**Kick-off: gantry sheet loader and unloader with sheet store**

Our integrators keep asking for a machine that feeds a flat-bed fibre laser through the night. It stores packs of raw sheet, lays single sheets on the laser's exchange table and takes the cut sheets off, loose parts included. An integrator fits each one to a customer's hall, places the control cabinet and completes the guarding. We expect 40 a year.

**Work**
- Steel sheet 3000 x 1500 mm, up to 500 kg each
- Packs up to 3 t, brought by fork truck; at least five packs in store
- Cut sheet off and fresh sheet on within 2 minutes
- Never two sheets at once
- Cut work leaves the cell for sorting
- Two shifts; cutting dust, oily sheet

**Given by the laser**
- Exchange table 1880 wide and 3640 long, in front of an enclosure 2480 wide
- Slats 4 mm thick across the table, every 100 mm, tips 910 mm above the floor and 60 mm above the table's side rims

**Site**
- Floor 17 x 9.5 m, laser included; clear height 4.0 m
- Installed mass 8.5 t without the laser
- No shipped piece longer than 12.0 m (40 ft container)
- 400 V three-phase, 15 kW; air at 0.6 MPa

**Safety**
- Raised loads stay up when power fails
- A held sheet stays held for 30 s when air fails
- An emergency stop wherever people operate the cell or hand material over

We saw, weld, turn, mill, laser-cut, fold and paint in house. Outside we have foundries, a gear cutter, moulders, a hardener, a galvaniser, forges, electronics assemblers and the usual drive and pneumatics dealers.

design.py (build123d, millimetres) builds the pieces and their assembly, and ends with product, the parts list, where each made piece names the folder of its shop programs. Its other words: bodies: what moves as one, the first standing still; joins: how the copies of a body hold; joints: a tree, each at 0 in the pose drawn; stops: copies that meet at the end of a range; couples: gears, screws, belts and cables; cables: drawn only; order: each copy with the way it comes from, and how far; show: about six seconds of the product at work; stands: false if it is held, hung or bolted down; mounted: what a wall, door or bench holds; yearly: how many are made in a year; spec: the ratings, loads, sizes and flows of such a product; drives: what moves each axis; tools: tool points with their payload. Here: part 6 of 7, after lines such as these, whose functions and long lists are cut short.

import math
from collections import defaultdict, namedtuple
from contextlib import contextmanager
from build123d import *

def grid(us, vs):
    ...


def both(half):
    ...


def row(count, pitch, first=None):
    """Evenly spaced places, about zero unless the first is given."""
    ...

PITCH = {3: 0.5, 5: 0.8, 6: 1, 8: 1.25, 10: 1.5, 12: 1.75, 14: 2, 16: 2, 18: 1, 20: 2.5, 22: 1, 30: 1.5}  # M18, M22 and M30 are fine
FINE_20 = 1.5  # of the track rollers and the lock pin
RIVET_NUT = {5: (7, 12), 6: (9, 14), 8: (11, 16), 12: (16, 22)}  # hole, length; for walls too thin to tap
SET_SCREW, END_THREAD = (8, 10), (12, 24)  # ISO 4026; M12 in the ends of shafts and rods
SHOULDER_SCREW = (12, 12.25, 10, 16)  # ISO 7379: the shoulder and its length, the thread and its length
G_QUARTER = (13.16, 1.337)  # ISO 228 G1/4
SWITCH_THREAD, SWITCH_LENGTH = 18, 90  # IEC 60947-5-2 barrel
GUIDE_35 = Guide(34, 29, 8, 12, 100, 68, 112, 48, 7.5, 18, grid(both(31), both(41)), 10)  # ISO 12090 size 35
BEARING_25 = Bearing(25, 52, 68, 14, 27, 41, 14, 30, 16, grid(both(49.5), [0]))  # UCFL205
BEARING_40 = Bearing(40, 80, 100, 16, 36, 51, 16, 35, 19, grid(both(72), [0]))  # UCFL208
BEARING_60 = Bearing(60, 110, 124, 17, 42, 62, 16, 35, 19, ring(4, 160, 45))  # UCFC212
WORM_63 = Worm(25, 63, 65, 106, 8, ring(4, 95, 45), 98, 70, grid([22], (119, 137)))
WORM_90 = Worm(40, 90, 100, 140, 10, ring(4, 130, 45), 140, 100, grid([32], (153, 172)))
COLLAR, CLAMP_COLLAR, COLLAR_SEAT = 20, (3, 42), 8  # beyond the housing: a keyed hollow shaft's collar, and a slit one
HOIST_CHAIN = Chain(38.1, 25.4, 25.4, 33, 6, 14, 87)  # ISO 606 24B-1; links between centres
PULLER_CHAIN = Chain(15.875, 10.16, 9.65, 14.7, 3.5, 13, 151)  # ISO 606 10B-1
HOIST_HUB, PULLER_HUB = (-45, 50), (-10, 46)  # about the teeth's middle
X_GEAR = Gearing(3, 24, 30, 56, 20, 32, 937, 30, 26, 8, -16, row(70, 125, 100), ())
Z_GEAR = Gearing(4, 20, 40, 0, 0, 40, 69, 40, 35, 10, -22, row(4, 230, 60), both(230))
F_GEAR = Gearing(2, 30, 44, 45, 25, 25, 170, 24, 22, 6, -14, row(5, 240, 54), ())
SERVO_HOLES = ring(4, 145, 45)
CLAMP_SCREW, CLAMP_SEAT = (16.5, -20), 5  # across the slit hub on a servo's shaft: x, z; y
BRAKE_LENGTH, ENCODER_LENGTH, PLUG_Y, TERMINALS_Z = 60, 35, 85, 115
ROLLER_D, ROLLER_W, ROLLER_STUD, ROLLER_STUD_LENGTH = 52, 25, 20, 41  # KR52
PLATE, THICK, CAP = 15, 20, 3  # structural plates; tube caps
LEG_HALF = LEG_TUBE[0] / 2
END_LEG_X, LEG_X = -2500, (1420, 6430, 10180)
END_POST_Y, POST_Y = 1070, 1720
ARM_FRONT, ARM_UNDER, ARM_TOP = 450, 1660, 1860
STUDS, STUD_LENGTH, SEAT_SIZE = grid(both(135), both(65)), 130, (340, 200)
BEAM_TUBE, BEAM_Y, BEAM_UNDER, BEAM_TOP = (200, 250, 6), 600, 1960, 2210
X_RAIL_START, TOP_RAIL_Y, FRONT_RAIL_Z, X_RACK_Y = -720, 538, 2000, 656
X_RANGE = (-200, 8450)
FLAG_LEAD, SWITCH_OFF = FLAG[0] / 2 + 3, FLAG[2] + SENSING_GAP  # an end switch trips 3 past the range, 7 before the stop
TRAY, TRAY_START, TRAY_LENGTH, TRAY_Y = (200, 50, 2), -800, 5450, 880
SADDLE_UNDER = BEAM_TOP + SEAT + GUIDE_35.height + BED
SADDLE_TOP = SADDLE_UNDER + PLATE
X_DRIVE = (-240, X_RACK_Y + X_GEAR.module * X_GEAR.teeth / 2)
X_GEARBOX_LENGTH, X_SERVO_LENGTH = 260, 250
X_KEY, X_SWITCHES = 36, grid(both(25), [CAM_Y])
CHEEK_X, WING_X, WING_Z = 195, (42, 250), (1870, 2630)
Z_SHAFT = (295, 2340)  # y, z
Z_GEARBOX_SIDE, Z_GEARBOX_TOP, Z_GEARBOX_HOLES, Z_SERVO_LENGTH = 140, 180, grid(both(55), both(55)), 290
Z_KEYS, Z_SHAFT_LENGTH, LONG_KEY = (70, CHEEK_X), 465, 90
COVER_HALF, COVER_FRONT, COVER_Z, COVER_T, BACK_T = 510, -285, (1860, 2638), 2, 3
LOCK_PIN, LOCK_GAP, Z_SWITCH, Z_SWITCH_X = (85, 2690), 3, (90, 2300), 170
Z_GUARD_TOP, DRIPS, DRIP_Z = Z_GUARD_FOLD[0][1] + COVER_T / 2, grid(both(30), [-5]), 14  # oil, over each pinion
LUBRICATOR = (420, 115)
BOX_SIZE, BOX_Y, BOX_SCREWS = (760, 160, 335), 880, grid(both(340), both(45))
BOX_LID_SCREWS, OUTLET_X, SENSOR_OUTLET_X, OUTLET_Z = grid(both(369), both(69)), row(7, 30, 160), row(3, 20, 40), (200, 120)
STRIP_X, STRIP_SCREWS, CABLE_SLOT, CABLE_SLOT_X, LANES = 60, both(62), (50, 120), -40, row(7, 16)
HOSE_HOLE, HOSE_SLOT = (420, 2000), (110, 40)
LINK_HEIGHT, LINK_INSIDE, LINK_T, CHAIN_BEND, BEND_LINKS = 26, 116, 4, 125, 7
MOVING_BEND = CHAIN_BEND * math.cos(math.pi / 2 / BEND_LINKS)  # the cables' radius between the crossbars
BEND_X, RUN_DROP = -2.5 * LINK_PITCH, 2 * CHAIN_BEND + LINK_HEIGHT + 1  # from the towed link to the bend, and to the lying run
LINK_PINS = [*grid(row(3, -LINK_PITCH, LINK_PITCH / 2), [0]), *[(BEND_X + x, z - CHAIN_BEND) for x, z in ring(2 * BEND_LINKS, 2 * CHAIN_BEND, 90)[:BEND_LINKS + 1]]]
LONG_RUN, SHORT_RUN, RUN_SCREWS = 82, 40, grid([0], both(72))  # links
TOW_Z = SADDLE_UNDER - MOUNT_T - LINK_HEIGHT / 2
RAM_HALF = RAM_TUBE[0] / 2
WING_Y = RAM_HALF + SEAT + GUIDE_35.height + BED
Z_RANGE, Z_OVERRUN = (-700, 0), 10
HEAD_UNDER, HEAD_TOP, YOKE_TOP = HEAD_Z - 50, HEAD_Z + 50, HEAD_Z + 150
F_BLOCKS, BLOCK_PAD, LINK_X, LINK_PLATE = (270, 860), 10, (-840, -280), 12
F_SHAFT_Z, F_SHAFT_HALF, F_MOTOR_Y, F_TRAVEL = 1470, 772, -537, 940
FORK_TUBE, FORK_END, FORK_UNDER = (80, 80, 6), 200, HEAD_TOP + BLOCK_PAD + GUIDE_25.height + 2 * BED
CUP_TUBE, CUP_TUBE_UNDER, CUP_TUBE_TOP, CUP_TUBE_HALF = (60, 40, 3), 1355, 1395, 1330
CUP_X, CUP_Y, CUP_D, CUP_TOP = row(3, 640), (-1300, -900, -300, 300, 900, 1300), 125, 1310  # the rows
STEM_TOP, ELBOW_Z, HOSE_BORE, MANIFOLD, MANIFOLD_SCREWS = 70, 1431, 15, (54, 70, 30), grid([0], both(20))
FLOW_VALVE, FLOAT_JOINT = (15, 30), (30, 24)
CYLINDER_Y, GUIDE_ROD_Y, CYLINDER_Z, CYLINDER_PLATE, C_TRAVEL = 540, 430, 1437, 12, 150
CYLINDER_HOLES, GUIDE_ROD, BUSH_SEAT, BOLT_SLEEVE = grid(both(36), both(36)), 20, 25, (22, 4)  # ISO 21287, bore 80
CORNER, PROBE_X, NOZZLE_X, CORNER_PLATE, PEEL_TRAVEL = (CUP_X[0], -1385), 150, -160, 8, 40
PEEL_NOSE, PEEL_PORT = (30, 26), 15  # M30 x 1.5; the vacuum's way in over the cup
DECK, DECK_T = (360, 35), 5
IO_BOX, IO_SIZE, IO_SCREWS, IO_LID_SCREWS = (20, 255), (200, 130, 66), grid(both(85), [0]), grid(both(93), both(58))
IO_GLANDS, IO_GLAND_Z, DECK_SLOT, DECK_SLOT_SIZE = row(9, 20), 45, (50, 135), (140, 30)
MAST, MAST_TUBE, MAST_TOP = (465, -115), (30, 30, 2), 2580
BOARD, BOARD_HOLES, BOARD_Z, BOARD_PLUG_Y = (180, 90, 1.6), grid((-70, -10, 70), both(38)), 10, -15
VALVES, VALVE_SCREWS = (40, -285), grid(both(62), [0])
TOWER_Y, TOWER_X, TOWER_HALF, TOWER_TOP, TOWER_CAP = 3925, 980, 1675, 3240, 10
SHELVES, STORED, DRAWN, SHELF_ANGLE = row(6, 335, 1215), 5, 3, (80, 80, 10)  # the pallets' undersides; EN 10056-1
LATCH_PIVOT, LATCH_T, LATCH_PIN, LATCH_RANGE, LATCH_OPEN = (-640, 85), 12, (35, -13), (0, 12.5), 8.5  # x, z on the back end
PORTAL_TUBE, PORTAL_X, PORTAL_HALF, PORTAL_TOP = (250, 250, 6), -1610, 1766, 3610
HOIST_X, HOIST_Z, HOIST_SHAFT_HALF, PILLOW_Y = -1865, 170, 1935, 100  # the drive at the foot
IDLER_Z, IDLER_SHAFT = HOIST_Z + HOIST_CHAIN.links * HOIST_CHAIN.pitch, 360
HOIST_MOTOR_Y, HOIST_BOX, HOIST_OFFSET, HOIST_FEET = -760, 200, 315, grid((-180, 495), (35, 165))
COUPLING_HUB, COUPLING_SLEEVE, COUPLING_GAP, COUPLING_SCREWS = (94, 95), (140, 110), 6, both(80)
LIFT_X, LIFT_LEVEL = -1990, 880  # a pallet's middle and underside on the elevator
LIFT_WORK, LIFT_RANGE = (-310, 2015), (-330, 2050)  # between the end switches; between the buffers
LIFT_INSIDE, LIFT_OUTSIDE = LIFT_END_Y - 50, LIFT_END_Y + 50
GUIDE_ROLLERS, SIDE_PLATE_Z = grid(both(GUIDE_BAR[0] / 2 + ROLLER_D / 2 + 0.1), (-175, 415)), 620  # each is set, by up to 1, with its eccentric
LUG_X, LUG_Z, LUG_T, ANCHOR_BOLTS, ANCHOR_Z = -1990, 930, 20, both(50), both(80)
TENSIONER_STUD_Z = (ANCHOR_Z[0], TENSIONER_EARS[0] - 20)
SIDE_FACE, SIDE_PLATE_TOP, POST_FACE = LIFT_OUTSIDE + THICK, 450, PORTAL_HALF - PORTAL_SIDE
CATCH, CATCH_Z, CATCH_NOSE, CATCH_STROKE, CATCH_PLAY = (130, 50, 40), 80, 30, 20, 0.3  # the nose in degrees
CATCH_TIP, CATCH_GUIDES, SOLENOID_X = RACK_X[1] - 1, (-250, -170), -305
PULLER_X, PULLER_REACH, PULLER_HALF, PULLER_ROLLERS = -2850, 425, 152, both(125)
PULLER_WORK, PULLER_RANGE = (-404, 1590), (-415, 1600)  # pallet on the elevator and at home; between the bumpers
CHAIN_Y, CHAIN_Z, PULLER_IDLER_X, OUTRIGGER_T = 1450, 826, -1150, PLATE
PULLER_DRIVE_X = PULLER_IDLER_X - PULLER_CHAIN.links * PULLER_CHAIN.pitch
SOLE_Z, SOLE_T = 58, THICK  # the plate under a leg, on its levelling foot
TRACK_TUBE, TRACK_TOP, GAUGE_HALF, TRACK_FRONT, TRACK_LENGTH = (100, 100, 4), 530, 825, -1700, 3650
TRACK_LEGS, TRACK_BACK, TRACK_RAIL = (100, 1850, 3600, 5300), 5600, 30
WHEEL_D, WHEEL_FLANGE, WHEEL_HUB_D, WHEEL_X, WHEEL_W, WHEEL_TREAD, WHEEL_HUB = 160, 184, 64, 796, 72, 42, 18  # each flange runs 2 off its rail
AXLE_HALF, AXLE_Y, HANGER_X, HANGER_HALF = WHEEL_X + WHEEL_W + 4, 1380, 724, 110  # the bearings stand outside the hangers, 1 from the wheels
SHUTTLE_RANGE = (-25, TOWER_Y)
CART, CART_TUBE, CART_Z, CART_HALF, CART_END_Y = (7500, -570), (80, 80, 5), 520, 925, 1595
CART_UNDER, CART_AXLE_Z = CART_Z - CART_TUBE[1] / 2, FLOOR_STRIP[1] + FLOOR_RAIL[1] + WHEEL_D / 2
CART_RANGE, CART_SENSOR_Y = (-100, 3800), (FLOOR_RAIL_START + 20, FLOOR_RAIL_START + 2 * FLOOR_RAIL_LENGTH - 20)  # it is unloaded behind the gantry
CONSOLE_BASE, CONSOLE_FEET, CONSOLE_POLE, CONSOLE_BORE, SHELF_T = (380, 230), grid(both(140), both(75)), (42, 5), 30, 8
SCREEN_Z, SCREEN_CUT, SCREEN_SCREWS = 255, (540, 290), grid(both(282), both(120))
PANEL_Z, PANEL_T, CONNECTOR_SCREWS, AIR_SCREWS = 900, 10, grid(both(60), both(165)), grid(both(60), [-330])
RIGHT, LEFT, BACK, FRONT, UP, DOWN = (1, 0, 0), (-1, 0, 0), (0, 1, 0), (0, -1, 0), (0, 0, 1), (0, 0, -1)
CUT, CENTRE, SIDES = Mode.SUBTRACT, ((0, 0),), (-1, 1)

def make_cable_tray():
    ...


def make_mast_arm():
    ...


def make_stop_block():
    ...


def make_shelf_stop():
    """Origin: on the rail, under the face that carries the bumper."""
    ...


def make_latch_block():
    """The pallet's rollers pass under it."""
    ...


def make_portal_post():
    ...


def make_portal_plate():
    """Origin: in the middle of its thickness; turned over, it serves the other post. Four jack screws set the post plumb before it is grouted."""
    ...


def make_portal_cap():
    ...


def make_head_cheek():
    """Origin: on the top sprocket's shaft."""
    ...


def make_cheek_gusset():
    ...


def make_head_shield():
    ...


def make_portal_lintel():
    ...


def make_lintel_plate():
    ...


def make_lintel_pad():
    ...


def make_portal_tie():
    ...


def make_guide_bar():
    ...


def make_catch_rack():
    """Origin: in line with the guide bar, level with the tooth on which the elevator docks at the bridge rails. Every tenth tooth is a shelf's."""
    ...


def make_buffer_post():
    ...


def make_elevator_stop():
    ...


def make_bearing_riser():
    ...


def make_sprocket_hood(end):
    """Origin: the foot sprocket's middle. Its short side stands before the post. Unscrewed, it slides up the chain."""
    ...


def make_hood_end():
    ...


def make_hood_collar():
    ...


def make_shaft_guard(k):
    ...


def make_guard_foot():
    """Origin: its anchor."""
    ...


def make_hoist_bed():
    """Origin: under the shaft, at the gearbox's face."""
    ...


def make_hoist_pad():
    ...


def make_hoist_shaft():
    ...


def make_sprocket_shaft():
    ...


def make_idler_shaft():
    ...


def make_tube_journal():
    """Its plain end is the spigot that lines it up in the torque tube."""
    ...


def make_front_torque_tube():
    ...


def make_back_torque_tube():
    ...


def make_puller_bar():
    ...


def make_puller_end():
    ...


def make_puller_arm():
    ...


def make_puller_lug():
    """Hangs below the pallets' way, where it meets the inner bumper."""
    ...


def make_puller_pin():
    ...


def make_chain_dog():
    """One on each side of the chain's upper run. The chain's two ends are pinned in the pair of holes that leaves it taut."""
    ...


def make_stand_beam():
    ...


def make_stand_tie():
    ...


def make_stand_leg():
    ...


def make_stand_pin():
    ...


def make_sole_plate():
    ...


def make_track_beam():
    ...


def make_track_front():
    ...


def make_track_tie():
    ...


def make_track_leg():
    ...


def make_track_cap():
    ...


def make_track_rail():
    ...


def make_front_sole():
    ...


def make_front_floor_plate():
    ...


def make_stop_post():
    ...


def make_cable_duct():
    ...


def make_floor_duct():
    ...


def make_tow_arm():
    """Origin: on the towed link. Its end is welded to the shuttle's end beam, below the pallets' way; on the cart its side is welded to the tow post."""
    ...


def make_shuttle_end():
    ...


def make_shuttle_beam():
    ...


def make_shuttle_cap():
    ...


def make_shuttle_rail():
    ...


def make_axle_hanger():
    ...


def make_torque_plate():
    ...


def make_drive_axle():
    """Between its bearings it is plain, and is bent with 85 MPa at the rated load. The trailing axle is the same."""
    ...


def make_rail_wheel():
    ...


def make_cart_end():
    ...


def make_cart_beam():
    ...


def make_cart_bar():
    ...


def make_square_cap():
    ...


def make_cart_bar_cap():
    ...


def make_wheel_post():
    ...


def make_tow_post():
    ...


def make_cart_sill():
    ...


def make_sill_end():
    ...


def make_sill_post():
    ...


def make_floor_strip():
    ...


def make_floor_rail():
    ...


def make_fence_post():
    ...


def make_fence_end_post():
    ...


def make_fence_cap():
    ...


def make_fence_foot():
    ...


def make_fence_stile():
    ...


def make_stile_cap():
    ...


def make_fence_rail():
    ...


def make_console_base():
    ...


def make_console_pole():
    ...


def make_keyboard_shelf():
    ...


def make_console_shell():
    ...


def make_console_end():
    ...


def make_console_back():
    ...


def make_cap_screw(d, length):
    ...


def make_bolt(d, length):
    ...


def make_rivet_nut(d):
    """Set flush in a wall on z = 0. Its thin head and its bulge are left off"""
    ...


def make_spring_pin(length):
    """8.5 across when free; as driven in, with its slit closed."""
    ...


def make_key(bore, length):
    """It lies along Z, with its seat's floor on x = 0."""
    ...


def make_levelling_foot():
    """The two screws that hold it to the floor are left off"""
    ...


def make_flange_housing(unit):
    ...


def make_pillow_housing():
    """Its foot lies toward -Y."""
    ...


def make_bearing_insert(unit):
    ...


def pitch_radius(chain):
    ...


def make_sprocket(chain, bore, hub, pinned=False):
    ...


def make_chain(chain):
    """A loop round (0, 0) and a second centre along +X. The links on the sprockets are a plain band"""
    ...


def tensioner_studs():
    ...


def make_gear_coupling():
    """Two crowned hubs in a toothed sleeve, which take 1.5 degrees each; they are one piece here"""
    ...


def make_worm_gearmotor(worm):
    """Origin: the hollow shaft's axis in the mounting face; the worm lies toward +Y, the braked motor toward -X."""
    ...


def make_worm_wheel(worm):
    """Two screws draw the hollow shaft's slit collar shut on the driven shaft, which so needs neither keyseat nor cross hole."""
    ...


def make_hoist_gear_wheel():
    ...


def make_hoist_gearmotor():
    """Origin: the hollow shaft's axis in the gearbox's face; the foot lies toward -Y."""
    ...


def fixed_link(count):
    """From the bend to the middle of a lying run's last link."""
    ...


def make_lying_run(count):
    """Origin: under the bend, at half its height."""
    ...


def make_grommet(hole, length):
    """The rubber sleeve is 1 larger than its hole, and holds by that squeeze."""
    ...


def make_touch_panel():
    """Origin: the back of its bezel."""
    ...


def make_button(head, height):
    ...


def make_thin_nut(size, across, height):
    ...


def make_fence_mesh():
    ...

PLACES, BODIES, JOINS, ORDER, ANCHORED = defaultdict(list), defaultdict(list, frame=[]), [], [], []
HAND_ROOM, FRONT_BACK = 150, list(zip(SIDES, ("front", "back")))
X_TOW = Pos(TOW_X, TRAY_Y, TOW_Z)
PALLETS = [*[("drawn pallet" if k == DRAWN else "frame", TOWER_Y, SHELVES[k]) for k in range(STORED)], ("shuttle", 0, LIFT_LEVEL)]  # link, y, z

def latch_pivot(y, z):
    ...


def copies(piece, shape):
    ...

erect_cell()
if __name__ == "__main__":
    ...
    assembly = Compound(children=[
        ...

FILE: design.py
        *copies("Puller worm wheel", make_worm_wheel(WORM_63)),  # Puller worm wheel
        *copies("Puller chain", make_chain(PULLER_CHAIN)),  # Puller chain
        *copies("Portal plate", make_portal_plate()),  # Portal plate
        *copies("Portal post", make_portal_post()),  # Portal post
        *copies("Guide bar", make_guide_bar()),  # Guide bar
        *copies("Catch rack", make_catch_rack()),  # Catch rack
        *copies("Buffer post", make_buffer_post()),  # Buffer post
        *copies("Buffer post cap", make_square_cap()),  # Buffer post cap
        *copies("Elevator stop", make_elevator_stop()),  # Elevator stop
        *copies("Bearing riser", make_bearing_riser()),  # Bearing riser
        *copies("Head cheek", make_head_cheek()),  # Head cheek
        *copies("Cheek gusset", make_cheek_gusset()),  # Cheek gusset
        *copies("Head shield", make_head_shield()),  # Head shield
        *copies("Portal cap", make_portal_cap()),  # Portal cap
        *copies("Hoist sprocket", make_sprocket(HOIST_CHAIN, BEARING_60.bore, HOIST_HUB)),  # Hoist sprocket
        *copies("Idler shaft", make_idler_shaft()),  # Idler shaft
        *copies("Key 18x11x90", make_key(60, LONG_KEY)),  # Key 18x11x90
        *copies("Flange housing 60", make_flange_housing(BEARING_60)),  # Flange housing 60
        *copies("Bearing insert 60", make_bearing_insert(BEARING_60)),  # Bearing insert 60
        *copies("Cable peg", make_mast_arm()),  # Cable peg
        *copies("Portal lintel", make_portal_lintel()),  # Portal lintel
        *copies("Lintel pad", make_lintel_pad()),  # Lintel pad
        *copies("Lintel plate", make_lintel_plate()),  # Lintel plate
        *copies("Portal tie", make_portal_tie()),  # Portal tie
        *copies("Hoist bed", make_hoist_bed()),  # Hoist bed
        *copies("Hoist pad", make_hoist_pad()),  # Hoist pad
        *copies("Hoist shaft", make_hoist_shaft()),  # Hoist shaft
        *copies("Hoist gearmotor", make_hoist_gearmotor()),  # Hoist gearmotor
        *copies("Hoist gear wheel", make_hoist_gear_wheel()),  # Hoist gear wheel
        *copies("Front torque tube", make_front_torque_tube()),  # Front torque tube
        *copies("Tube journal", make_tube_journal()),  # Tube journal
        *copies("Gear coupling", make_gear_coupling()),  # Gear coupling
        *copies("Sprocket shaft", make_sprocket_shaft()),  # Sprocket shaft
        *copies("Pillow housing", make_pillow_housing()),  # Pillow housing
        *copies("Pillow insert", make_bearing_insert(BEARING_60)),  # Pillow insert
        *copies("Back torque tube", make_back_torque_tube()),  # Back torque tube
        *copies("Front sprocket hood", make_sprocket_hood(-1)),  # Front sprocket hood
        *copies("Back sprocket hood", make_sprocket_hood(1)),  # Back sprocket hood
        *copies("Hood collar", make_hood_collar()),  # Hood collar
        *copies("Hood end", make_hood_end()),  # Hood end
        *copies("Front shaft guard", make_shaft_guard(0)),  # Front shaft guard
        *copies("Back shaft guard", make_shaft_guard(1)),  # Back shaft guard
        *copies("Guard foot", make_guard_foot()),  # Guard foot
        *copies("Bolt M16x45", make_bolt(16, 45)),  # Bolt M16x45
        *copies("Hoist chain", make_chain(HOIST_CHAIN)),  # Hoist chain
        *copies("Stand beam", make_stand_beam()),  # Stand beam
        *copies("Stand cap", make_shuttle_cap()),  # Stand cap
        *copies("Stand tie", make_stand_tie()),  # Stand tie
        *copies("Stand pin", make_stand_pin()),  # Stand pin
        *copies("Stand leg", make_stand_leg()),  # Stand leg
        *copies("Sole plate", make_sole_plate()),  # Sole plate
        *copies("Puller bar", make_puller_bar()),  # Puller bar
        *copies("Puller end", make_puller_end()),  # Puller end
        *copies("Puller arm", make_puller_arm()),  # Puller arm
        *copies("Puller pin", make_puller_pin()),  # Puller pin
        *copies("Puller lug", make_puller_lug()),  # Puller lug
        *copies("Chain dog", make_chain_dog()),  # Chain dog
        *copies("Cable duct", make_cable_duct()),  # Cable duct
        *copies("Floor duct", make_floor_duct()),  # Floor duct
        *copies("Travel run", make_lying_run(SHORT_RUN)),  # Travel run
        *copies("Track front", make_track_front()),  # Track front
        *copies("Track cap", make_track_cap()),  # Track cap
        *copies("Track beam", make_track_beam()),  # Track beam
        *copies("Track rail", make_track_rail()),  # Track rail
        *copies("Track tie", make_track_tie()),  # Track tie
        *copies("Track leg", make_track_leg()),  # Track leg
        *copies("Front sole", make_front_sole()),  # Front sole
        *copies("Stop post", make_stop_post()),  # Stop post
        *copies("Rivet nut M12", make_rivet_nut(12)),  # Rivet nut M12
        *copies("Front floor plate", make_front_floor_plate()),  # Front floor plate
        *copies("Shuttle beam", make_shuttle_beam()),  # Shuttle beam
        *copies("Shuttle end", make_shuttle_end()),  # Shuttle end
        *copies("Shuttle cap", make_shuttle_cap()),  # Shuttle cap
        *copies("Shuttle rail", make_shuttle_rail()),  # Shuttle rail
        *copies("Shuttle stop", make_shelf_stop()),  # Shuttle stop
        *copies("Shuttle latch block", make_latch_block()),  # Shuttle latch block
        *copies("Tow arm", make_tow_arm()),  # Tow arm
        *copies("Axle hanger", make_axle_hanger()),  # Axle hanger
        *copies("Torque plate", make_torque_plate()),  # Torque plate
        *copies("Travel gearmotor", make_worm_gearmotor(WORM_90)),  # Travel gearmotor
        *copies("Travel worm wheel", make_worm_wheel(WORM_90)),  # Travel worm wheel
        *copies("Drive axle", make_drive_axle()),  # Drive axle
        *copies("Rail wheel", make_rail_wheel()),  # Rail wheel
        *copies("Cross pin 8x55", make_spring_pin(55)),  # Cross pin 8x55
        *copies("Trailing axle", make_drive_axle()),  # Trailing axle
        *copies("Floor strip", make_floor_strip()),  # Floor strip
        *copies("Floor rail", make_floor_rail()),  # Floor rail
        *copies("Wheel chock", make_stop_block()),  # Wheel chock
        *copies("Cart tray", make_cable_tray()),  # Cart tray
        *copies("Cart beam", make_cart_beam()),  # Cart beam
        *copies("Cart end", make_cart_end()),  # Cart end
        *copies("Cart bar", make_cart_bar()),  # Cart bar
        *copies("Cart bar cap", make_cart_bar_cap()),  # Cart bar cap
        *copies("Wheel post", make_wheel_post()),  # Wheel post
        *copies("Tow post", make_tow_post()),  # Tow post
        *copies("Sill post", make_sill_post()),  # Sill post
        *copies("Cart sill", make_cart_sill()),  # Cart sill
        *copies("Sill end", make_sill_end()),  # Sill end
        *copies("Fence foot", make_fence_foot()),  # Fence foot
        *copies("Fence end post", make_fence_end_post()),  # Fence end post
        *copies("Fence end cap", make_track_cap()),  # Fence end cap
        *copies("Rivet nut M8", make_rivet_nut(8)),  # Rivet nut M8
        *copies("Fence post", make_fence_post()),  # Fence post
        *copies("Fence cap", make_fence_cap()),  # Fence cap
        *copies("Fence stile", make_fence_stile()),  # Fence stile
        *copies("Fence rail", make_fence_rail()),  # Fence rail
        *copies("Stile cap", make_stile_cap()),  # Stile cap
        *copies("Fence mesh", make_fence_mesh()),  # Fence mesh
        *copies("Cap screw M8x12", make_cap_screw(8, 12)),  # Cap screw M8x12
        *copies("Console base", make_console_base()),  # Console base
        *copies("Console pole", make_console_pole()),  # Console pole
        *copies("Keyboard shelf", make_keyboard_shelf()),  # Keyboard shelf
        *copies("Console shell", make_console_shell()),  # Console shell
        *copies("Console end", make_console_end()),  # Console end
        *copies("Console grommet", make_grommet(CONSOLE_BORE, SOLE_T)),  # Console grommet
        *copies("Console foot", make_levelling_foot()),  # Console foot
        *copies("Touch panel", make_touch_panel()),  # Touch panel
        *copies("Start button", make_button(29, 14)),  # Start button
        *copies("Stop button", make_button(40, 32)),  # Stop button
        *copies("Button nut", make_thin_nut(22, 27, 6)),  # Button nut
        *copies("Console back", make_console_back()),  # Console back
    ])


# ================================================================ product

S235, S355, DC01, C45 = "mild steel S235", "structural steel S355", "steel DC01", "steel C45"
GREY, RED, YELLOW, BLACK, DARK = "#d4d6db paint", "#d90f12 paint", "#e3c81e paint", "#161616 paint", "#3a3b3d paint"


def made(material, finish, names):
    return {name: {"folder": name.lower().replace(" ", "_"), "material": material, "finish": finish} for name in names.split(", ")}


def unit(bought, finish, **grams):
    """The parts of one bought unit, with the mass of each."""
    return {name.replace("_", " "): {"bought": bought, "material": "steel", "finish": finish, "grams": mass} for name, mass in grams.items()}


def threads(d, axis, span, spots=CENTRE, male=False, pitch=None):
    def point(spot, depth):
        k = "XYZ".index(axis)
        return [*spot[:k], depth, *spot[k:]]

    return [{"male": male, "d": d, "pitch": pitch or PITCH[d], "from": point(spot, span[0]), "to": point(spot, span[1])} for spot in spots]


def grub_thread(bore, outside, z):
    return threads(SET_SCREW[0], "Y", (outside / 2, bore / 2), [(0, z)])


STANDARDS = {"Cap screw": "ISO4762", "Button screw": "ISO7380", "Set screw": "ISO4026", "Bolt": "ISO4017", "Nut": "ISO4032"}
PIECES = {
    **made(S355, GREY, "Leg post, Leg arm, End leg arm, Leg foot, End leg foot, Leg brace, Leg knee, End leg knee, Beam length, "
                       "Seat plate, Beam plate, Shelf rail, Bridge rail, Portal post, Guide bar, Tube journal, Front torque tube, Back torque tube, "
                       "Beam head, Beam tail, Splice bar, Back bridge rail, Catch rack"),
    **made(S235, GREY, "Leg cap, Leg plate, Beam diaphragm, Rail pad, Rail shoulder, Rack pad, Buffer bracket, Switch flag, Tray bracket, Cable tray, "
                       "Service panel, Tower post, Tower plate, Tower cap, Tower stub, Top beam, Top tie, End tie, Side tie, Portal plate, "
                       "Portal cap, Head cheek, Head shield, Portal lintel, Portal tie, Bearing riser, Hoist bed, Stand beam, Stand tie, "
                       "Stand leg, Stand pin, Sole plate, Track beam, Track front, Track tie, Track leg, Track cap, Front sole, "
                       "Front floor plate, Track rail, Keyboard shelf, Shelf stop, Hoist pad, Foot rib, Station plate, Run anchor, Tie pad, Tie plate, "
                       "Rail corbel, Post flange, Stub flange, Cheek gusset, Lintel pad, Lintel plate, Hood collar, Hood end, "
                       "Front sprocket hood, Back sprocket hood, Front shaft guard, Back shaft guard, Guard foot, Glide channel"),
    **made(S235, DARK, "Buffer post, Elevator stop, Sensor bracket"),
    **made(DC01, GREY, "End guard, Side guard"),
    **made(S355, RED, "Saddle, Apron, Carriage cheek, Carriage wing, Lock bracket, Ram tube, Rack web, Guide beam, Outer beam, Side beam, Yoke beam, "
                      "Fork arm, Tine, Pallet tube, Pallet end, Lift end beam, Lift beam, Lift rail, Lift side plate, Chain lug, Shuttle rail, "
                      "Back lift rail, Ram stop, Catch guide"),
    **made(S355, "zinc steel", "Pallet latch"),
    **made("wear steel 450 HB", "steel", "Wear strip, Wear ramp, Back wear ramp"),
    **made(S235, RED, "Switch bracket, Ram flange, Ram gusset, Ram lid, Ram pad, Link plate, Head plate, Block pad, Bearing plate, "
                      "Torque arm, Cylinder plate, Stripper hanger, Stripper bar, Valve deck, Comb spine, Spine cap, Comb post, Comb rail, "
                      "Comb cap, Upper rack carrier, Lower rack carrier, Cup tube, Cup tie, Cup end bar, Corner bracket, Pallet slat, "
                      "Pallet hook, Outrigger, Idler plate, Puller bar, Puller end, Puller arm, Puller pin, Chain dog, Stop post, "
                      "Shuttle end, Shuttle beam, Shuttle cap, Axle hanger, Torque plate, Cart end, Cart beam, Cart bar, Wheel post, "
                      "Tow post, Cart sill, Sill post, Head cap, Cup tube cap, Bolt sleeve, Lift cap, Square cap, Cart bar cap, "
                      "X guard, X guard floor, Z guard, Z guard side, Z guard end, Cable mast, Mast arm, Arm end, Fork stop, Stripper tube, "
                      "Stripper cap, Stem sleeve, Slat cap, Sill end, Block shoulder, Stop anvil, Bumper plate, Side skid, Sheet stop, Rail keeper, "
                      "Puller stop, Puller lug, Tow arm"),
    **made(DC01, RED, "Carriage cover, Cover lid, Cover back"),
    **made(S235, YELLOW, "Fence post, Fence end post, Fence foot, Fence cap, Fence stile, Stile cap, Fence rail"),
    **made(S235, BLACK, "Floor strip, Floor rail, Cable duct, Floor duct, Console base, Console pole, Console end"),
    **made(DC01, BLACK, "Console shell, Console back"),
    **made("alloy steel 42CrMo4", "blackened steel", "X pinion, Z pinion, Fork pinion, Z shaft"),
    **made(C45, "blackened steel", "Pinion spacer, Shaft washer, Hoist shaft, Sprocket shaft, Idler shaft, Catch bolt"),
    **made(C45, "steel", "Fork shaft, Puller shaft, Drive axle"),
    "Trailing axle": {"folder": "drive_axle", "material": C45, "finish": "steel"},
    **made(C45, RED, "Rail wheel"),
    **made("hardened shaft steel", "steel", "Guide rod"),
    **made("phosphor bronze", "bronze", "Guide bush"),
    **made("acetal (POM)", "green plastic", "Chain guide, Guide pad"),
    **made("FR4", "green", "Head board"),
    **{name: {"folder": folder, "material": S235, "finish": finish} for name, folder, finish in (
        ("Ram flag", "switch_flag", RED), ("Buffer rib", "ram_gusset", GREY), ("Mast cap", "stile_cap", RED), ("Cable peg", "mast_arm", GREY),
        ("Stand cap", "shuttle_cap", GREY), ("Fence end cap", "track_cap", YELLOW),
        ("Shuttle stop", "shelf_stop", RED), ("Wheel chock", "stop_block", BLACK),
        ("Shelf latch block", "latch_block", GREY), ("Shuttle latch block", "latch_block", RED), ("Buffer striker", "elevator_stop", RED),
        ("Buffer post cap", "square_cap", DARK), ("Cart tray", "cable_tray", BLACK))},

    **{name: {"bought": f"{STANDARDS[kind]} {size}"} for name in PLACES for kind, _, size in [name.rpartition(" ")]
       if kind in STANDARDS and size[-1].isdigit()},
    **{name: {"bought": f"parallel key DIN 6885 A {name[4:]}", "material": "steel"} for name in PLACES if name.startswith("Key ")},
    **{name: {"bought": f"spring pin ISO 8752 {name[10:]}", "material": "spring steel"} for name in PLACES if name.startswith("Cross pin ")},
    **{f"Rivet nut M{d}": {"bought": f"knurled blind rivet nut M{d}", "material": "steel", "finish": "zinc steel"} for d in RIVET_NUT},
    "Levelling stud": {"bought": f"ROD M20x{STUD_LENGTH}"},
    **unit("floor anchor M20 with washer and nut", "zinc steel", Floor_anchor=200),
    **unit("bolt-down levelling foot M16, base 90", "zinc steel", Levelling_foot=700),
    **unit("bolt-down levelling foot M16, base 90, black", BLACK, Console_foot=700),
    **unit("stud track roller KR52, M20 x 1.5, sealed needles", "steel", Track_roller=460),
    **unit("stud track roller with eccentric collar KRE52, M20 x 1.5, sealed needles", "steel", Guide_roller=480),
    **unit("shoulder screw ISO 7379, 12 x 12, M10", "blackened steel", Shoulder_screw=36),
    **unit("hardened dowel pin ISO 8734, 12 m6 x 100", "steel", Rack_dowel=88),
    **unit("hardened dowel pin ISO 8734, 12 m6 x 40", "steel", Head_dowel=35),
    **unit("sleeve gear coupling 3400 N m, both hubs bored 60 with keyway and set screw", "blackened steel", Gear_coupling=13000),
    **unit("indexing plunger M20 x 1.5, hardened pin 12, stroke 15, with rest position and lock nut", BLACK, Lock_pin=140),
    **unit("linear guide size 35, preloaded, with wipers; long rails in butted lengths", "blackened steel", X_rail=60500, Z_rail=8800, Guide_block_35=1560),
    **unit("linear guide size 25 with wipers", "steel", Fork_rail=5400, Guide_block_25=590),
    **unit("hardened rack module 3, 30 x 29, in butted lengths", "blackened steel", X_rack=52000),
    **unit("hardened rack module 4, 40 x 39", "blackened steel", Z_rack=9200),
    **unit("hardened rack module 2, 24 x 24", "blackened steel", Fork_rack=4300),
    **unit("flange bearing UCFL205", DARK, Flange_housing_25=430, Bearing_insert_25=200),
    **unit("flange bearing UCFL208", DARK, Flange_housing_40=980, Bearing_insert_40=640),
    **unit("flange bearing UCFC212", DARK, Flange_housing_60=3400, Bearing_insert_60=1540),
    **unit("pillow block bearing UCP212", DARK, Pillow_housing=3300, Pillow_insert=1540),
    **unit("sprocket 24B-1, 14 hardened teeth, bore 60", "blackened steel", Hoist_sprocket=5600),
    **unit("sprocket 10B-1, 13 hardened teeth, bore 25", "blackened steel", Puller_sprocket=500),
    **unit("idler sprocket 10B-1, 13 teeth, on ball bearing and stud", "blackened steel", Idler_sprocket=300, Idler_stud=160),
    **unit("roller chain 24B-1", "blackened steel", Hoist_chain=48000),
    **unit("roller chain 10B-1, with two long end pins and their clips", "blackened steel", Puller_chain=4400),
    **unit("chain anchor for 24B-1, with its pin and two studs M12, 8.8", "zinc steel", Chain_anchor=3600),
    **unit("chain tensioner fork for 24B-1, with its pin", "zinc steel", Chain_tensioner=1800),
    **unit("locking solenoid 24 V, stroke 20, sprung out with 40 N, 190 W to pull and 15 W to hold, with position switch", BLACK,
           Catch_solenoid=1600, Catch_plunger=240),
    **unit("AC servo motor 400 V 1.5 kW 3000 rpm, 24 V brake 8 N m, multi-turn absolute encoder, thermal protector", BLACK,
           X_servo_stator=6200, X_servo_rotor=2200, X_servo_brake=1500, X_servo_encoder=300),
    **unit("AC servo motor 400 V 3 kW 3000 rpm, 24 V brake 18 N m, multi-turn absolute encoder, thermal protector", BLACK,
           Z_servo_stator=9000, Z_servo_rotor=3400, Z_servo_brake=1900, Z_servo_encoder=300),
    **unit("planetary gearbox size 115, two stages, 20:1, 290 N m, keyed shaft 32", DARK, X_gearbox=6000, X_gearbox_sun=800, X_planet_carrier=2700),
    **unit("right-angle planetary gearbox size 140, 70:1, hollow shaft 40", DARK, Z_gearbox=17000, Z_gearbox_sun=800, Z_bevel_wheel=3500),
    **unit("worm gear motor size 63, 30:1, hollow shaft with slit clamping collar, 400 V 0.75 kW, brake, thermal protector", DARK,
           Fork_gearmotor=17000, Fork_worm_wheel=1800),
    **unit("worm gear motor size 63, 40:1, hollow shaft with slit clamping collar, 400 V 0.75 kW, brake, absolute encoder, thermal protector", DARK,
           Puller_gearmotor=17000, Puller_worm_wheel=1800),
    **unit("worm gear motor size 90, 60:1, hollow shaft with slit clamping collar, 400 V 0.75 kW, brake, absolute encoder, thermal protector", BLACK,
           Travel_gearmotor=22000, Travel_worm_wheel=4000),

    **unit("parallel-shaft gear motor 98:1, 4300 N m, 400 V 7.5 kW, brake, absolute encoder, thermal protector", BLACK,
           Hoist_gearmotor=190000, Hoist_gear_wheel=16000),
    **unit("compact air cylinder ISO 21287, bore 80, stroke 150, cushioned, with reed switches, and a throttle and pilot check valve in each port", "aluminium",
           Cylinder_barrel=2300, Cylinder_piston=800),
    **unit("round air cylinder, bore 32, stroke 40, sprung out, with ball-jointed cup adapter and flow valve", "aluminium", Peel_barrel=330, Peel_piston=150),
    **unit("sprung level compensator M16, G1/4", "zinc steel", Cup_stem=190),
    **unit("push-in swivel elbow M12 with self-closing vacuum flow valve, hose 8", "brass", Hose_elbow=55),
    **unit("floating joint for piston rods, M12", "zinc steel", Floating_joint=120),
    **unit("air receiver 4.5 l, 1 MPa, with check valve and feet", "aluminium", Air_receiver=2600),
    **unit("vacuum manifold, nine push-in ports, with flow valves in the two that link it", "aluminium", Vacuum_manifold=260),
    **unit("eddy-current double-sheet probe 24 V in a sprung holder, stroke 30", "steel", Thickness_probe=450),
    **unit("side air nozzle M12", "brass", Air_nozzle=90),
    **unit("valve block, five 5/2 solenoid valves and one spring-centred 5/3 with two coils, 24 V 2 W", BLACK, Valve_block=1100),
    **unit("vacuum ejector with check valve, pneumatic air-saving control, piloted release valve, silencer and pressure switch 24 V", BLACK, Ejector=350),
    **unit("air filter and regulator G1/2 with gauge and lockable shut-off valve", "aluminium", Air_unit=1100),
    **unit("single-point oil lubricator 250 ml, gas driven", BLACK, Lubricator=450),
    **unit("metering drip elbow M12, push-in 4", "brass", Drip_elbow=50),
    **unit("metering drip tee M12, push-in 4", "brass", Drip_tee=50),
    **unit("inductive proximity switch M18 x 1, 24 V", "steel", Proximity_switch=90),
    **unit("laser distance sensor M18 x 1, 24 V, with switching output", "black plastic", Laser_sensor=60),
    **unit("sensor and actuator box, ten keyed M12 sockets, 24 V", "black plastic", Sensor_hub=400),
    **unit("control station with emergency stop, two channels, and acknowledge button, 24 V", YELLOW, Stop_station=350),
    **unit("steel terminal box 760 x 160 x 335 with glands", RED, Terminal_box=8500, Terminal_box_lid=1900),
    **unit("terminal strip 400 V 32 A on rail", "grey plastic", Terminal_strip=450),
    **unit("connector box with three keyed heavy-duty sockets 400 V 35 A", GREY, Connector_box=4500),
    **unit("touch panel computer 24 inch, 24 V 40 W", "black plastic", Touch_panel=7500),
    **unit("push button size 22, 24 V", "green plastic", Start_button=50),
    **unit("emergency stop button size 22, two channels, 24 V", "red plastic", Stop_button=70),
    **unit("ring nut M22 x 1", "zinc steel", Button_nut=8),
    **unit("lock nut M30 x 1.5", "zinc steel", Nose_nut=60),
    **unit("lock nut M18 x 1", "zinc steel", Switch_nut=7),
    **unit("welded wire mesh 50 x 50 x 3", YELLOW, Fence_mesh=2400),
    "Board box": {"bought": "sealed enclosure 200 x 130 x 69 with glands", "material": "aluminium", "finish": DARK, "grams": 600},
    "Board box lid": {"bought": "lid for enclosure 200 x 130", "material": "aluminium", "finish": DARK, "grams": 200},
    "Suction cup": {"bought": "flat suction cup 125, nitrile, G1/4", "material": "rubber NBR", "finish": "black rubber", "grams": 150},
    **{name: {"bought": bought, "material": "rubber EPDM", "finish": "black rubber"} for name, bought in (
        ("Cable entry", "split grommet plate with strain relief for seven cables"), ("Hose grommet", "sleeve grommet 15"), ("Console grommet", "grommet 30"),
        ("Cover grommet", "oval grommet 110 x 40"), ("Deck grommet", "oval grommet 140 x 30"))},
    "Energy chain": {"bought": f"energy chain 18 x 116 inside, R {CHAIN_BEND}, with end link", "material": "PA6", "finish": "black plastic"},
    **{name: {"bought": f"{count} more links of energy chain 18 x 116 inside, R {CHAIN_BEND}, with fixed end link", "material": "PA6", "finish": "black plastic"}
       for name, count in (("Beam run", LONG_RUN), ("Travel run", SHORT_RUN))},
    **{f"{name} bed": {"bought": "metal-filled epoxy casting resin for machine guideways", "material": "epoxy resin", "finish": "dark grey plastic"}
       for name in ("X rail", "X rack", "X block", "Z rail", "Z block", "Fork rail", "Fork block")},
    "Roller washer": {"bought": "hardened washer ISO 7089 for M20", "material": "steel", "finish": "zinc steel"},
    "Lock washer": {"bought": "wedge-locking washer pair DIN 25201 for M12", "material": "steel", "finish": "zinc steel"},
    "Earth lug": {"bought": "earth ring lug M6 with toothed washers", "material": "copper", "finish": "zinc steel"},
    "Wide washer": {"bought": "wide washer ISO 7094 for M6", "material": "steel", "finish": "zinc steel"},
    "Buffer": {"bought": "polyurethane buffer 63 x 60, M12", "material": "TPU", "finish": "black plastic", "grams": 220},
    "Bumper": {"bought": "solid polyurethane bumper 40 x 25 on a steel back, M8", "material": "TPU", "finish": "black plastic", "grams": 60},
    # The laser and its table are machines of their own, which the loader only serves; each is one piece
    "Exchange table": {"bought": "exchange table of the laser cutter", "material": "steel", "finish": BLACK, "grams": 1200000, "prop": True},
    "Laser enclosure": {"bought": "enclosed laser cutter", "material": "steel", "finish": BLACK, "grams": 3800000, "prop": True},
}

WORM_DRIVES = (("Fork", WORM_63), ("Puller", WORM_63), ("Travel", WORM_90))
THREADS = {
    **{f"Rivet nut M{d}": threads(d, "Z", (0, -length)) for d, (_, length) in RIVET_NUT.items()},
    **{name: threads(16, "Z", (34, 100), male=True) for name in ("Levelling foot", "Console foot")},
    **{name: threads(ROLLER_STUD, "Z", (1.5 - THICK, -ROLLER_STUD_LENGTH), male=True, pitch=FINE_20) for name in ("Track roller", "Guide roller")},
    "Bumper": threads(8, "Z", (0, -12), male=True),
    "Shoulder screw": threads(SHOULDER_SCREW[2], "Z", (0, -SHOULDER_SCREW[3]), male=True),
    "Catch plunger": threads(10, "Z", (0, -15), male=True),
    "Floating joint": threads(12, "Z", (0, FLOAT_JOINT[1] - 2)) + threads(12, "Z", (FLOAT_JOINT[1], FLOAT_JOINT[1] + 16), male=True),
    "Gear coupling": [thread for z in COUPLING_SCREWS for thread in grub_thread(BEARING_60.bore, COUPLING_HUB[0], z)],
    "Lock pin": threads(20, "Z", (0, -PLATE), male=True, pitch=FINE_20),
    **{name: threads(12, "Z", (0, -15), male=True) for name in ("Drip elbow", "Drip tee")},
    "Buffer": threads(12, "Z", (0, -14), male=True),
    "Lubricator": threads(12, "Z", (0, -20), male=True),
    **{name: threads(SWITCH_THREAD, "Z", (SWITCH_LENGTH, 0), male=True) for name in ("Proximity switch", "Laser sensor")},
    "Thickness probe": threads(SWITCH_THREAD, "Z", (0, -118), male=True),
    "Air nozzle": threads(12, "Z", (0, -20), male=True),
    "Peel barrel": threads(PEEL_NOSE[0], "Z", (0, -PEEL_NOSE[1]), male=True),
    "Nose nut": threads(PEEL_NOSE[0], "Z", (0, 10)),
    "Peel piston": threads(G_QUARTER[0], "Z", [CUP_TOP - CUP_TUBE_TOP - CORNER_PLATE - z for z in (0, 9)], male=True, pitch=G_QUARTER[1]),
    "Hose elbow": threads(12, "Z", [CUP_TUBE_UNDER + STEM_TOP - ELBOW_Z - z for z in (10, 0)]),
    "Cup stem": threads(16, "Z", (0, 58), male=True) + threads(12, "Z", (58, STEM_TOP), male=True)
    + threads(G_QUARTER[0], "Z", [CUP_TOP - CUP_TUBE_UNDER - z for z in (0, 9)], male=True, pitch=G_QUARTER[1]),
    "Suction cup": threads(G_QUARTER[0], "Z", (0, -18), pitch=G_QUARTER[1]),
    "Idler stud": threads(12, "Z", [CHAIN_Y + OUTRIGGER_T - LIFT_INSIDE - z for z in (0, 14)], male=True),
    "Start button": threads(22, "Z", (0, -16), male=True),
    "Stop button": threads(22, "Z", (0, -16), male=True),
    "Button nut": threads(22, "Z", (0, 6)),
    "Switch nut": threads(SWITCH_THREAD, "Z", (0, 4)),
    "Guide block 35": threads(10, "Z", (GUIDE_35.height, GUIDE_35.height - GUIDE_35.flange), GUIDE_35.holes),
    "Chain anchor": threads(16, "X", (0, 22), grid([0], ANCHOR_BOLTS)) + threads(12, "Z", TENSIONER_STUD_Z, tensioner_studs(), male=True),
    "Cylinder barrel": threads(10, "Z", (0, 20), CYLINDER_HOLES),
    "Cylinder piston": threads(12, "Z", [CUP_TUBE_TOP + FLOAT_JOINT[1] - CYLINDER_Z + z for z in (0, 24)]),
    **{f"{axis} gearbox sun": threads(5, "Y", (-1, -14), [CLAMP_SCREW]) for axis in "XZ"},
    "X gearbox": threads(8, "Z", (X_GEARBOX_LENGTH, X_GEARBOX_LENGTH - 20), SERVO_HOLES),
    "Z gearbox": threads(10, "Z", (0, 20), Z_GEARBOX_HOLES)
    + threads(8, "Y", (Z_GEARBOX_TOP, Z_GEARBOX_TOP - 20), [(x, Z_GEARBOX_SIDE / 2 + z) for x, z in SERVO_HOLES]),
    "Terminal box": threads(6, "Z", (BOX_SIZE[2] - 2, BOX_SIZE[2] - 14), BOX_LID_SCREWS),
    "Board box": threads(3, "Z", (IO_SIZE[2], IO_SIZE[2] - 10), IO_LID_SCREWS) + threads(3, "Z", (BOARD_Z, 2), BOARD_HOLES),
    "Touch panel": threads(5, "Z", (0, 10), SCREEN_SCREWS),
    "Hoist sprocket": grub_thread(BEARING_60.bore, 1.7 * BEARING_60.bore, HOIST_HUB[1] - 12),
    **{f"{name} gearmotor": threads(size.screw, "Z", (0, 22), size.holes) for name, size in WORM_DRIVES},
    "Hoist gear wheel": grub_thread(BEARING_60.bore, BEARING_60.bore + 16, HOIST_BOX + COLLAR / 2),
    **{f"{name} worm wheel": threads(size.screw, "Y", (-1, -2.5 * size.screw), size.clamp_screws) for name, size in WORM_DRIVES},
    **{name: grub_thread(size.bore, size.bore + 16, size.collar - 7) for name, size in (
        ("Bearing insert 25", BEARING_25), ("Bearing insert 40", BEARING_40), ("Bearing insert 60", BEARING_60), ("Pillow insert", BEARING_60))},
}
for piece_name, piece_threads in THREADS.items():
    PIECES[piece_name]["threads"] = piece_threads


def slide(name, on, moves, point, axis, travel, **words):
    return {"name": name, "type": "slide", "on": on, "moves": moves, "at": point, "axis": axis, "range": travel, **words}


def shaft(name, on, point, axis):
    return {"name": name, "type": "hinge", "on": on, "moves": name, "at": point, "axis": axis}


def per_mm(radius):
    """Degrees that a wheel turns for each millimetre at its rim."""
    return math.degrees(1 / radius)


X_RADIUS, Z_RADIUS, F_RADIUS = (gear.module * gear.teeth / 2 for gear in (X_GEAR, Z_GEAR, F_GEAR))
SHUTTLE_AXLE_Z, SHELF_LIFT = TRACK_TOP + TRACK_RAIL + WHEEL_D / 2, SHELVES[DRAWN] - LIFT_LEVEL
CATCHES_OPEN, CATCHES_SHUT = ({f"{name} catch": way for _, name in FRONT_BACK} for way in (CATCH_STROKE, 0))
DRAWN_LATCH = f"latch {DRAWN + 1}"

JOINTS = [
    slide("x", "frame", "carriage", (0, TOP_RAIL_Y, SADDLE_UNDER), RIGHT, X_RANGE),
    # The ram has its whole stroke wherever no pallet, table, cart or leg stands under the head.
    slide("z", "carriage", "ram", (0, WING_Y, Z_SHAFT[1]), UP, Z_RANGE, after={"shuttle": TOWER_Y}),
    slide("forks", "ram", "left comb", (-F_BLOCKS[1], 0, FORK_UNDER), RIGHT, (0, F_TRAVEL)),
    slide("right fork", "ram", "right comb", (F_BLOCKS[1], 0, FORK_UNDER), LEFT, (0, F_TRAVEL)),
    slide("cups", "ram", "cup frame", (CUP_X[2], CYLINDER_Y, CYLINDER_Z), DOWN, (0, C_TRAVEL)),
    slide("peel", "cup frame", "peel cup", (*CORNER, CUP_TUBE_TOP), UP, (0, PEEL_TRAVEL)),
    slide("elevator", "frame", "elevator", (PORTAL_X, TOWER_Y, LIFT_LEVEL), UP, LIFT_RANGE, after=CATCHES_OPEN),
    *[slide(f"{name} catch", "elevator", f"{name} catch", (PORTAL_X + CATCH_TIP, TOWER_Y + end * (SIDE_FACE + CATCH[1] / 2), SIDE_PLATE_Z + CATCH_Z),
            LEFT, (0, CATCH_STROKE)) for end, name in FRONT_BACK],
    slide("puller", "elevator", "puller", (PULLER_X, TOWER_Y, LIFT_LEVEL), RIGHT, PULLER_RANGE, lifts_off=True),
    slide("pallet", "frame", "drawn pallet", (0, TOWER_Y, SHELVES[DRAWN]), LEFT, (0, -LIFT_X), lifts_off=True, comes_out=True,
          after={**CATCHES_OPEN, "elevator": SHELF_LIFT, "puller": PULLER_WORK[0], DRAWN_LATCH: LATCH_OPEN}),
    slide("shuttle", "frame", "shuttle", (0, 0, SHUTTLE_AXLE_Z), BACK, SHUTTLE_RANGE, lifts_off=True),
    slide("cart", "frame", "parts cart", (*CART, CART_AXLE_Z), BACK, CART_RANGE, lifts_off=True),
    *[{**shaft(f"latch {k}", body, latch_pivot(y, z), BACK), "range": LATCH_RANGE, "holds_by": "load"} for k, (body, y, z) in enumerate(PALLETS, 1)],
    shaft("x pinion", "carriage", (*X_DRIVE, SADDLE_TOP), UP),
    shaft("x rotor", "carriage", (*X_DRIVE, SADDLE_TOP + X_GEARBOX_LENGTH), UP),
    shaft("z shaft", "carriage", (0, *Z_SHAFT), RIGHT),
    shaft("z rotor", "carriage", (Z_GEARBOX_SIDE / 2 - CHEEK_X, Z_SHAFT[0], Z_SHAFT[1] + Z_GEARBOX_TOP), UP),
    shaft("fork shaft", "ram", (0, 0, F_SHAFT_Z), BACK),
    shaft("hoist shaft", "frame", (HOIST_X, TOWER_Y, HOIST_Z), BACK),
    shaft("puller shaft", "elevator", (PULLER_DRIVE_X, TOWER_Y, CHAIN_Z), BACK),
    *[shaft(f"{name} top sprocket", "frame", (HOIST_X, TOWER_Y + end * PORTAL_HALF, IDLER_Z), BACK) for end, name in FRONT_BACK],
    *[shaft(f"{name} puller idler", "elevator", (PULLER_IDLER_X, TOWER_Y + end * CHAIN_Y, CHAIN_Z), BACK) for end, name in FRONT_BACK],
    shaft("shuttle drive axle", "shuttle", (0, -AXLE_Y, SHUTTLE_AXLE_Z), LEFT),
    shaft("shuttle trailing axle", "shuttle", (0, AXLE_Y, SHUTTLE_AXLE_Z), LEFT),
    shaft("cart drive axle", "parts cart", (CART[0], CART[1] - AXLE_Y, CART_AXLE_Z), LEFT),
    shaft("cart trailing axle", "parts cart", (CART[0], CART[1] + AXLE_Y, CART_AXLE_Z), LEFT),
]

COUPLES = [
    {"follows": "x pinion", "drive": "x", "ratio": -per_mm(X_RADIUS), "between": ["X pinion-1", "X rack-1"]},
    {"follows": "x rotor", "drive": "x pinion", "ratio": 20, "between": ["X gearbox sun-1", "X planet carrier-1"], "unit": True},
    {"follows": "z shaft", "drive": "z", "ratio": -per_mm(Z_RADIUS), "between": ["Z pinion-1", "Z rack-1"]},
    {"follows": "z rotor", "drive": "z shaft", "ratio": 70, "between": ["Z gearbox sun-1", "Z bevel wheel-1"], "unit": True},
    {"follows": "fork shaft", "drive": "forks", "ratio": -per_mm(F_RADIUS), "between": ["Fork pinion-1", "Fork rack-1"]},
    {"follows": "right fork", "drive": "fork shaft", "ratio": -1 / per_mm(F_RADIUS), "between": ["Fork rack-3", "Fork pinion-1"]},
    {"follows": "hoist shaft", "drive": "elevator", "ratio": per_mm(pitch_radius(HOIST_CHAIN)), "cable": True},
    {"follows": "front top sprocket", "drive": "hoist shaft", "between": ["Hoist sprocket-1", "Hoist sprocket-3"], "belt": "Hoist chain-1"},
    {"follows": "back top sprocket", "drive": "hoist shaft", "between": ["Hoist sprocket-2", "Hoist sprocket-4"], "belt": "Hoist chain-2"},
    {"follows": "puller shaft", "drive": "puller", "ratio": per_mm(pitch_radius(PULLER_CHAIN)), "cable": True},
    {"follows": "front puller idler", "drive": "puller shaft", "between": ["Idler sprocket-1", "Puller sprocket-1"], "belt": "Puller chain-1"},
    {"follows": "back puller idler", "drive": "puller shaft", "between": ["Idler sprocket-2", "Puller sprocket-2"], "belt": "Puller chain-2"},
    *[{"follows": axle, "drive": axle.split()[0], "ratio": per_mm(WHEEL_D / 2), "between": [wheel, rail], "friction": True}
      for axle, wheel, rail in (
        ("shuttle drive axle", "Rail wheel-1", "Track rail-1"), ("shuttle trailing axle", "Rail wheel-3", "Track rail-1"),
        ("cart drive axle", "Rail wheel-5", "Floor rail-1"), ("cart trailing axle", "Rail wheel-7", "Floor rail-1"))],
]

# Rated force = motor torque x ratio x efficiency / radius; the cylinders work at 0.6 MPa.
DRIVES = [
    {"joint": "x", "by": ["X servo stator-1", "X servo rotor-1"], "rated": 2450, "peak": 7000, "speed": 500, "brake": True},  # 4.8 N m, 20, 0.94
    {"joint": "z", "by": ["Z servo stator-1", "Z servo rotor-1"], "rated": 15300, "peak": 28000, "speed": 167, "brake": True},  # 9.5 N m, 70, 0.92
    {"joint": "forks", "by": ["Fork gearmotor-1", "Fork worm wheel-1"], "rated": 3800, "peak": 6000, "speed": 147, "brake": True},  # 5.1 N m, 30, 0.75
    {"joint": "cups", "by": ["Cylinder barrel-4", "Cylinder piston-4"], "rated": 10000, "peak": 11300, "speed": 100},  # four cylinders, rod side
    {"joint": "peel", "by": ["Peel barrel-1", "Peel piston-1"], "rated": 360, "peak": 400, "speed": 100},
    {"joint": "elevator", "by": ["Hoist gearmotor-1", "Hoist gear wheel-1"], "rated": 50000, "peak": 70000, "speed": 133, "brake": True},  # 49 N m, 98, 0.9
    *[{"joint": joint, "by": [f"Catch solenoid-{k}", f"Catch plunger-{k}"], "rated": 60, "peak": 80, "speed": 300}  # beyond its spring
      for k, joint in enumerate(CATCHES_OPEN, 1)],
    {"joint": "puller", "by": ["Puller gearmotor-1", "Puller worm wheel-1"], "rated": 4300, "peak": 6500, "speed": 120, "brake": True},  # 5.1 N m, 40, 0.7
    {"joint": "shuttle", "by": ["Travel gearmotor-1", "Travel worm wheel-1"], "rated": 2450, "peak": 4000, "speed": 195, "brake": True},  # 5.1 N m, 60, 0.65
    {"joint": "cart", "by": ["Travel gearmotor-2", "Travel worm wheel-2"], "rated": 2450, "peak": 4000, "speed": 195, "brake": True},
]


def cable(d, finish, *stretches):
    """A stretch is a link and the corners that are tied to it; from one stretch to the next the cable hangs free.
    A corner's fourth number is a radius of its own."""
    through = []
    for body, *points in stretches:
        corners, radii = [Vector(point[:3]) for point in points], [point[3] if point[3:] else BEND * d for point in points]
        runs = [(b - a).normalized() for a, b in zip(corners, corners[1:])]
        marks = [(corners[0], runs[0])]
        for corner, radius, before, after in zip(corners[1:], radii[1:], runs, runs[1:]):
            tangent = radius * math.tan(math.radians(before.get_angle(after)) / 2)
            start = corner - before * tangent
            if (start - marks[-1][0]).length > 0.2:  # else one arc runs on into the next
                marks.append((start, before))
            marks.append((corner + after * tangent, after))
        through += [[body, [round(v, 1) for v in point], [round(v, 3) for v in way]] for point, way in (*marks, (corners[-1], runs[-1]))]
    return {"d": d, "finish": finish, "through": through}


BEND = 3.3  # radius, in diameters
LEAD, FLOOR_LEAD, EARTH, HOSE = "black rubber", "grey plastic", "green plastic", "black plastic"
RUN_Z = TOW_Z - RUN_DROP
FEED_X, FEED_Z = LEG_X[-1] + LEG_HALF + 30, (PANEL_Z - 150, PANEL_Z + 150)
DECK_TOP, LOOP_X = YOKE_TOP + DECK_T, row(3, 20, HOSE_HOLE[0] - 20)
VALVE_X, VALVE_Y = DECK[0] + VALVES[0], DECK[1] + VALVES[1]


def point_of(place, x, y, z):
    return tuple((place * Pos(x, y, z)).position)


def fixed_end(tow, count, lane=0, before=0):
    return point_of(tow, BEND_X + fixed_link(count) + before, lane, -RUN_DROP)


def round_bend(tow, lane=0):
    """Out of an energy chain's lying run and round its bend."""
    return [(*point_of(tow, x, lane, z), MOVING_BEND) for x, z in (*grid((BEND_X + 170, BEND_X + 120), [-RUN_DROP]), *LINK_PINS[-2:2:-1])]


def carrier(lane, *onward):
    """On to the saddle's slot."""
    return ("carriage", *round_bend(X_TOW, lane), (CABLE_SLOT_X, TRAY_Y + lane, TOW_Z), *onward)


def along_beam(lane, *start):
    """Up the last leg, along its arm and into the tray."""
    y, arm = TRAY_Y + lane, ARM_TOP - LEG_HALF + lane
    return ("frame", *start, (FEED_X, start[-1][1], arm), (FEED_X, y, arm), (FEED_X, y, RUN_Z), fixed_end(X_TOW, LONG_RUN, lane))


def gantry_cables():
    strip_z, out_z, sensor_z = SADDLE_TOP + 58, SADDLE_TOP + OUTLET_Z[0], SADDLE_TOP + OUTLET_Z[1]
    x_plug, x_top = (X_DRIVE[0] + PLUG_Y, X_DRIVE[1]), SADDLE_TOP + X_GEARBOX_LENGTH + X_SERVO_LENGTH
    z_plug, z_top = (Z_GEARBOX_SIDE / 2 - CHEEK_X + PLUG_Y, Z_SHAFT[0]), Z_SHAFT[1] + Z_GEARBOX_TOP + Z_SERVO_LENGTH
    power, encoder = -30, BRAKE_LENGTH + 14

    def outlet(k, *onward):
        x, y = OUTLET_X[k], TRAY_Y + LANES[k]
        return ("carriage", (STRIP_X + 30, y, strip_z), (x, y, strip_z), (x, y, out_z), *onward)

    def to_servo(k, turn, plug, z):
        climb = [(turn[0], plug[1] + 105, out_z)] * (plug is z_plug)
        return [outlet(k, (OUTLET_X[k], turn[1], out_z), (*turn, out_z), *climb, (turn[0], plug[1], z), (*plug, z))]

    def into_cover(k):
        return (OUTLET_X[k], 330, out_z), (LOOP_X[k - 4], 330, HOSE_HOLE[1]), (LOOP_X[k - 4], WING_Y - 25, HOSE_HOLE[1])

    def lift_loop(k, z, *onward):
        x = LOOP_X[k - 4]
        return ("ram", (x, -60, MAST_TOP), (x, -150, MAST_TOP), (x, -150, z), *onward)

    leads = [
        (8, to_servo(0, (-50, 720), x_plug, x_top + encoder)),
        (12, to_servo(1, (-90, 692), x_plug, x_top + power)),
        (12, to_servo(2, (40, 650), z_plug, z_top + power)),
        (8, to_servo(3, (70, 625), z_plug, z_top + encoder)),
        (10, [outlet(4, *into_cover(4)), lift_loop(4, 1720, (LOOP_X[0], -395, 1720), (LOOP_X[0], -395, 1550), (225, -395, 1550))]),
        (10, [outlet(5, *into_cover(5)), lift_loop(5, DECK_TOP + IO_GLAND_Z, *reversed(from_board(6)))]),
    ]
    lines = []
    for lane, (d, stretches) in zip(LANES, leads):
        ending = (CABLE_SLOT_X, TRAY_Y + lane, strip_z), (STRIP_X - 30, TRAY_Y + lane, strip_z)
        lines += [cable(d, LEAD, along_beam(lane, (FEED_X, POST_Y + lane, FEED_Z[1])), carrier(lane, *ending)), cable(d, LEAD, *stretches)]
    lane, air_z = LANES[6], PANEL_Z + AIR_SCREWS[0][1]
    lines.append(cable(12, HOSE, along_beam(lane, (FEED_X, POST_Y + 48, air_z), (FEED_X, POST_Y + 95, air_z)),
                       carrier(lane, (CABLE_SLOT_X, TRAY_Y + lane, out_z), (OUTLET_X[6], TRAY_Y + lane, out_z), *into_cover(6)),
                       lift_loop(6, DECK_TOP + 20, (LOOP_X[2], VALVE_Y + 35, DECK_TOP + 20))))
    tail = BEAM_TOP + SWITCH_OFF + SWITCH_LENGTH
    (near, far), hole_z = (HOSE_HOLE[0] + x for x in both(40)), HOSE_HOLE[1]
    switches = [*[[(*spot, sensor_z - 30), (*spot, tail)] for spot in X_SWITCHES],
                [(near, 640, sensor_z), (near, 290, sensor_z), (near, 290, hole_z), (near, Z_SWITCH[0], hole_z), (near, *Z_SWITCH),
                 (RAM_HALF + SWITCH_OFF + SWITCH_LENGTH, *Z_SWITCH)]]
    drip = (Z_SHAFT[0] + DRIPS[0][1], Z_SHAFT[1] + Z_GUARD_TOP + DRIP_Z)
    lines.append(cable(4, HOSE, ("carriage", (*LUBRICATOR, COVER_Z[1] - 18), (*LUBRICATOR, 2500), (far, LUBRICATOR[1], 2400), (far, LUBRICATOR[1], hole_z),
                                 (far, 270, hole_z), (far, 270, 2100), (170, 270, 2100), (170, 235, 2160), (170, 235, drip[1]), (90, *drip), (DRIPS[0][0], *drip))))
    return lines + [cable(5, LEAD, ("carriage", (x, BOX_Y + 50, SADDLE_TOP + 66.5), (x, BOX_Y + 50, sensor_z), (x, 740, sensor_z), *onward))
                    for x, onward in zip(SENSOR_OUTLET_X, switches)]


def from_board(gland, y=None, z=None):
    """From the board out through a gland as far as y, and there down to z."""
    x, start, level = DECK[0] + IO_BOX[0] + IO_GLANDS[gland], DECK[1] + IO_BOX[1] + BOARD_PLUG_Y, DECK_TOP + IO_GLAND_Z
    return [(x, start, DECK_TOP + BOARD_Z + BOARD[2]), (x, start, level), *[(x, y, level)] * bool(y), *[(x, y, z)] * bool(z)]
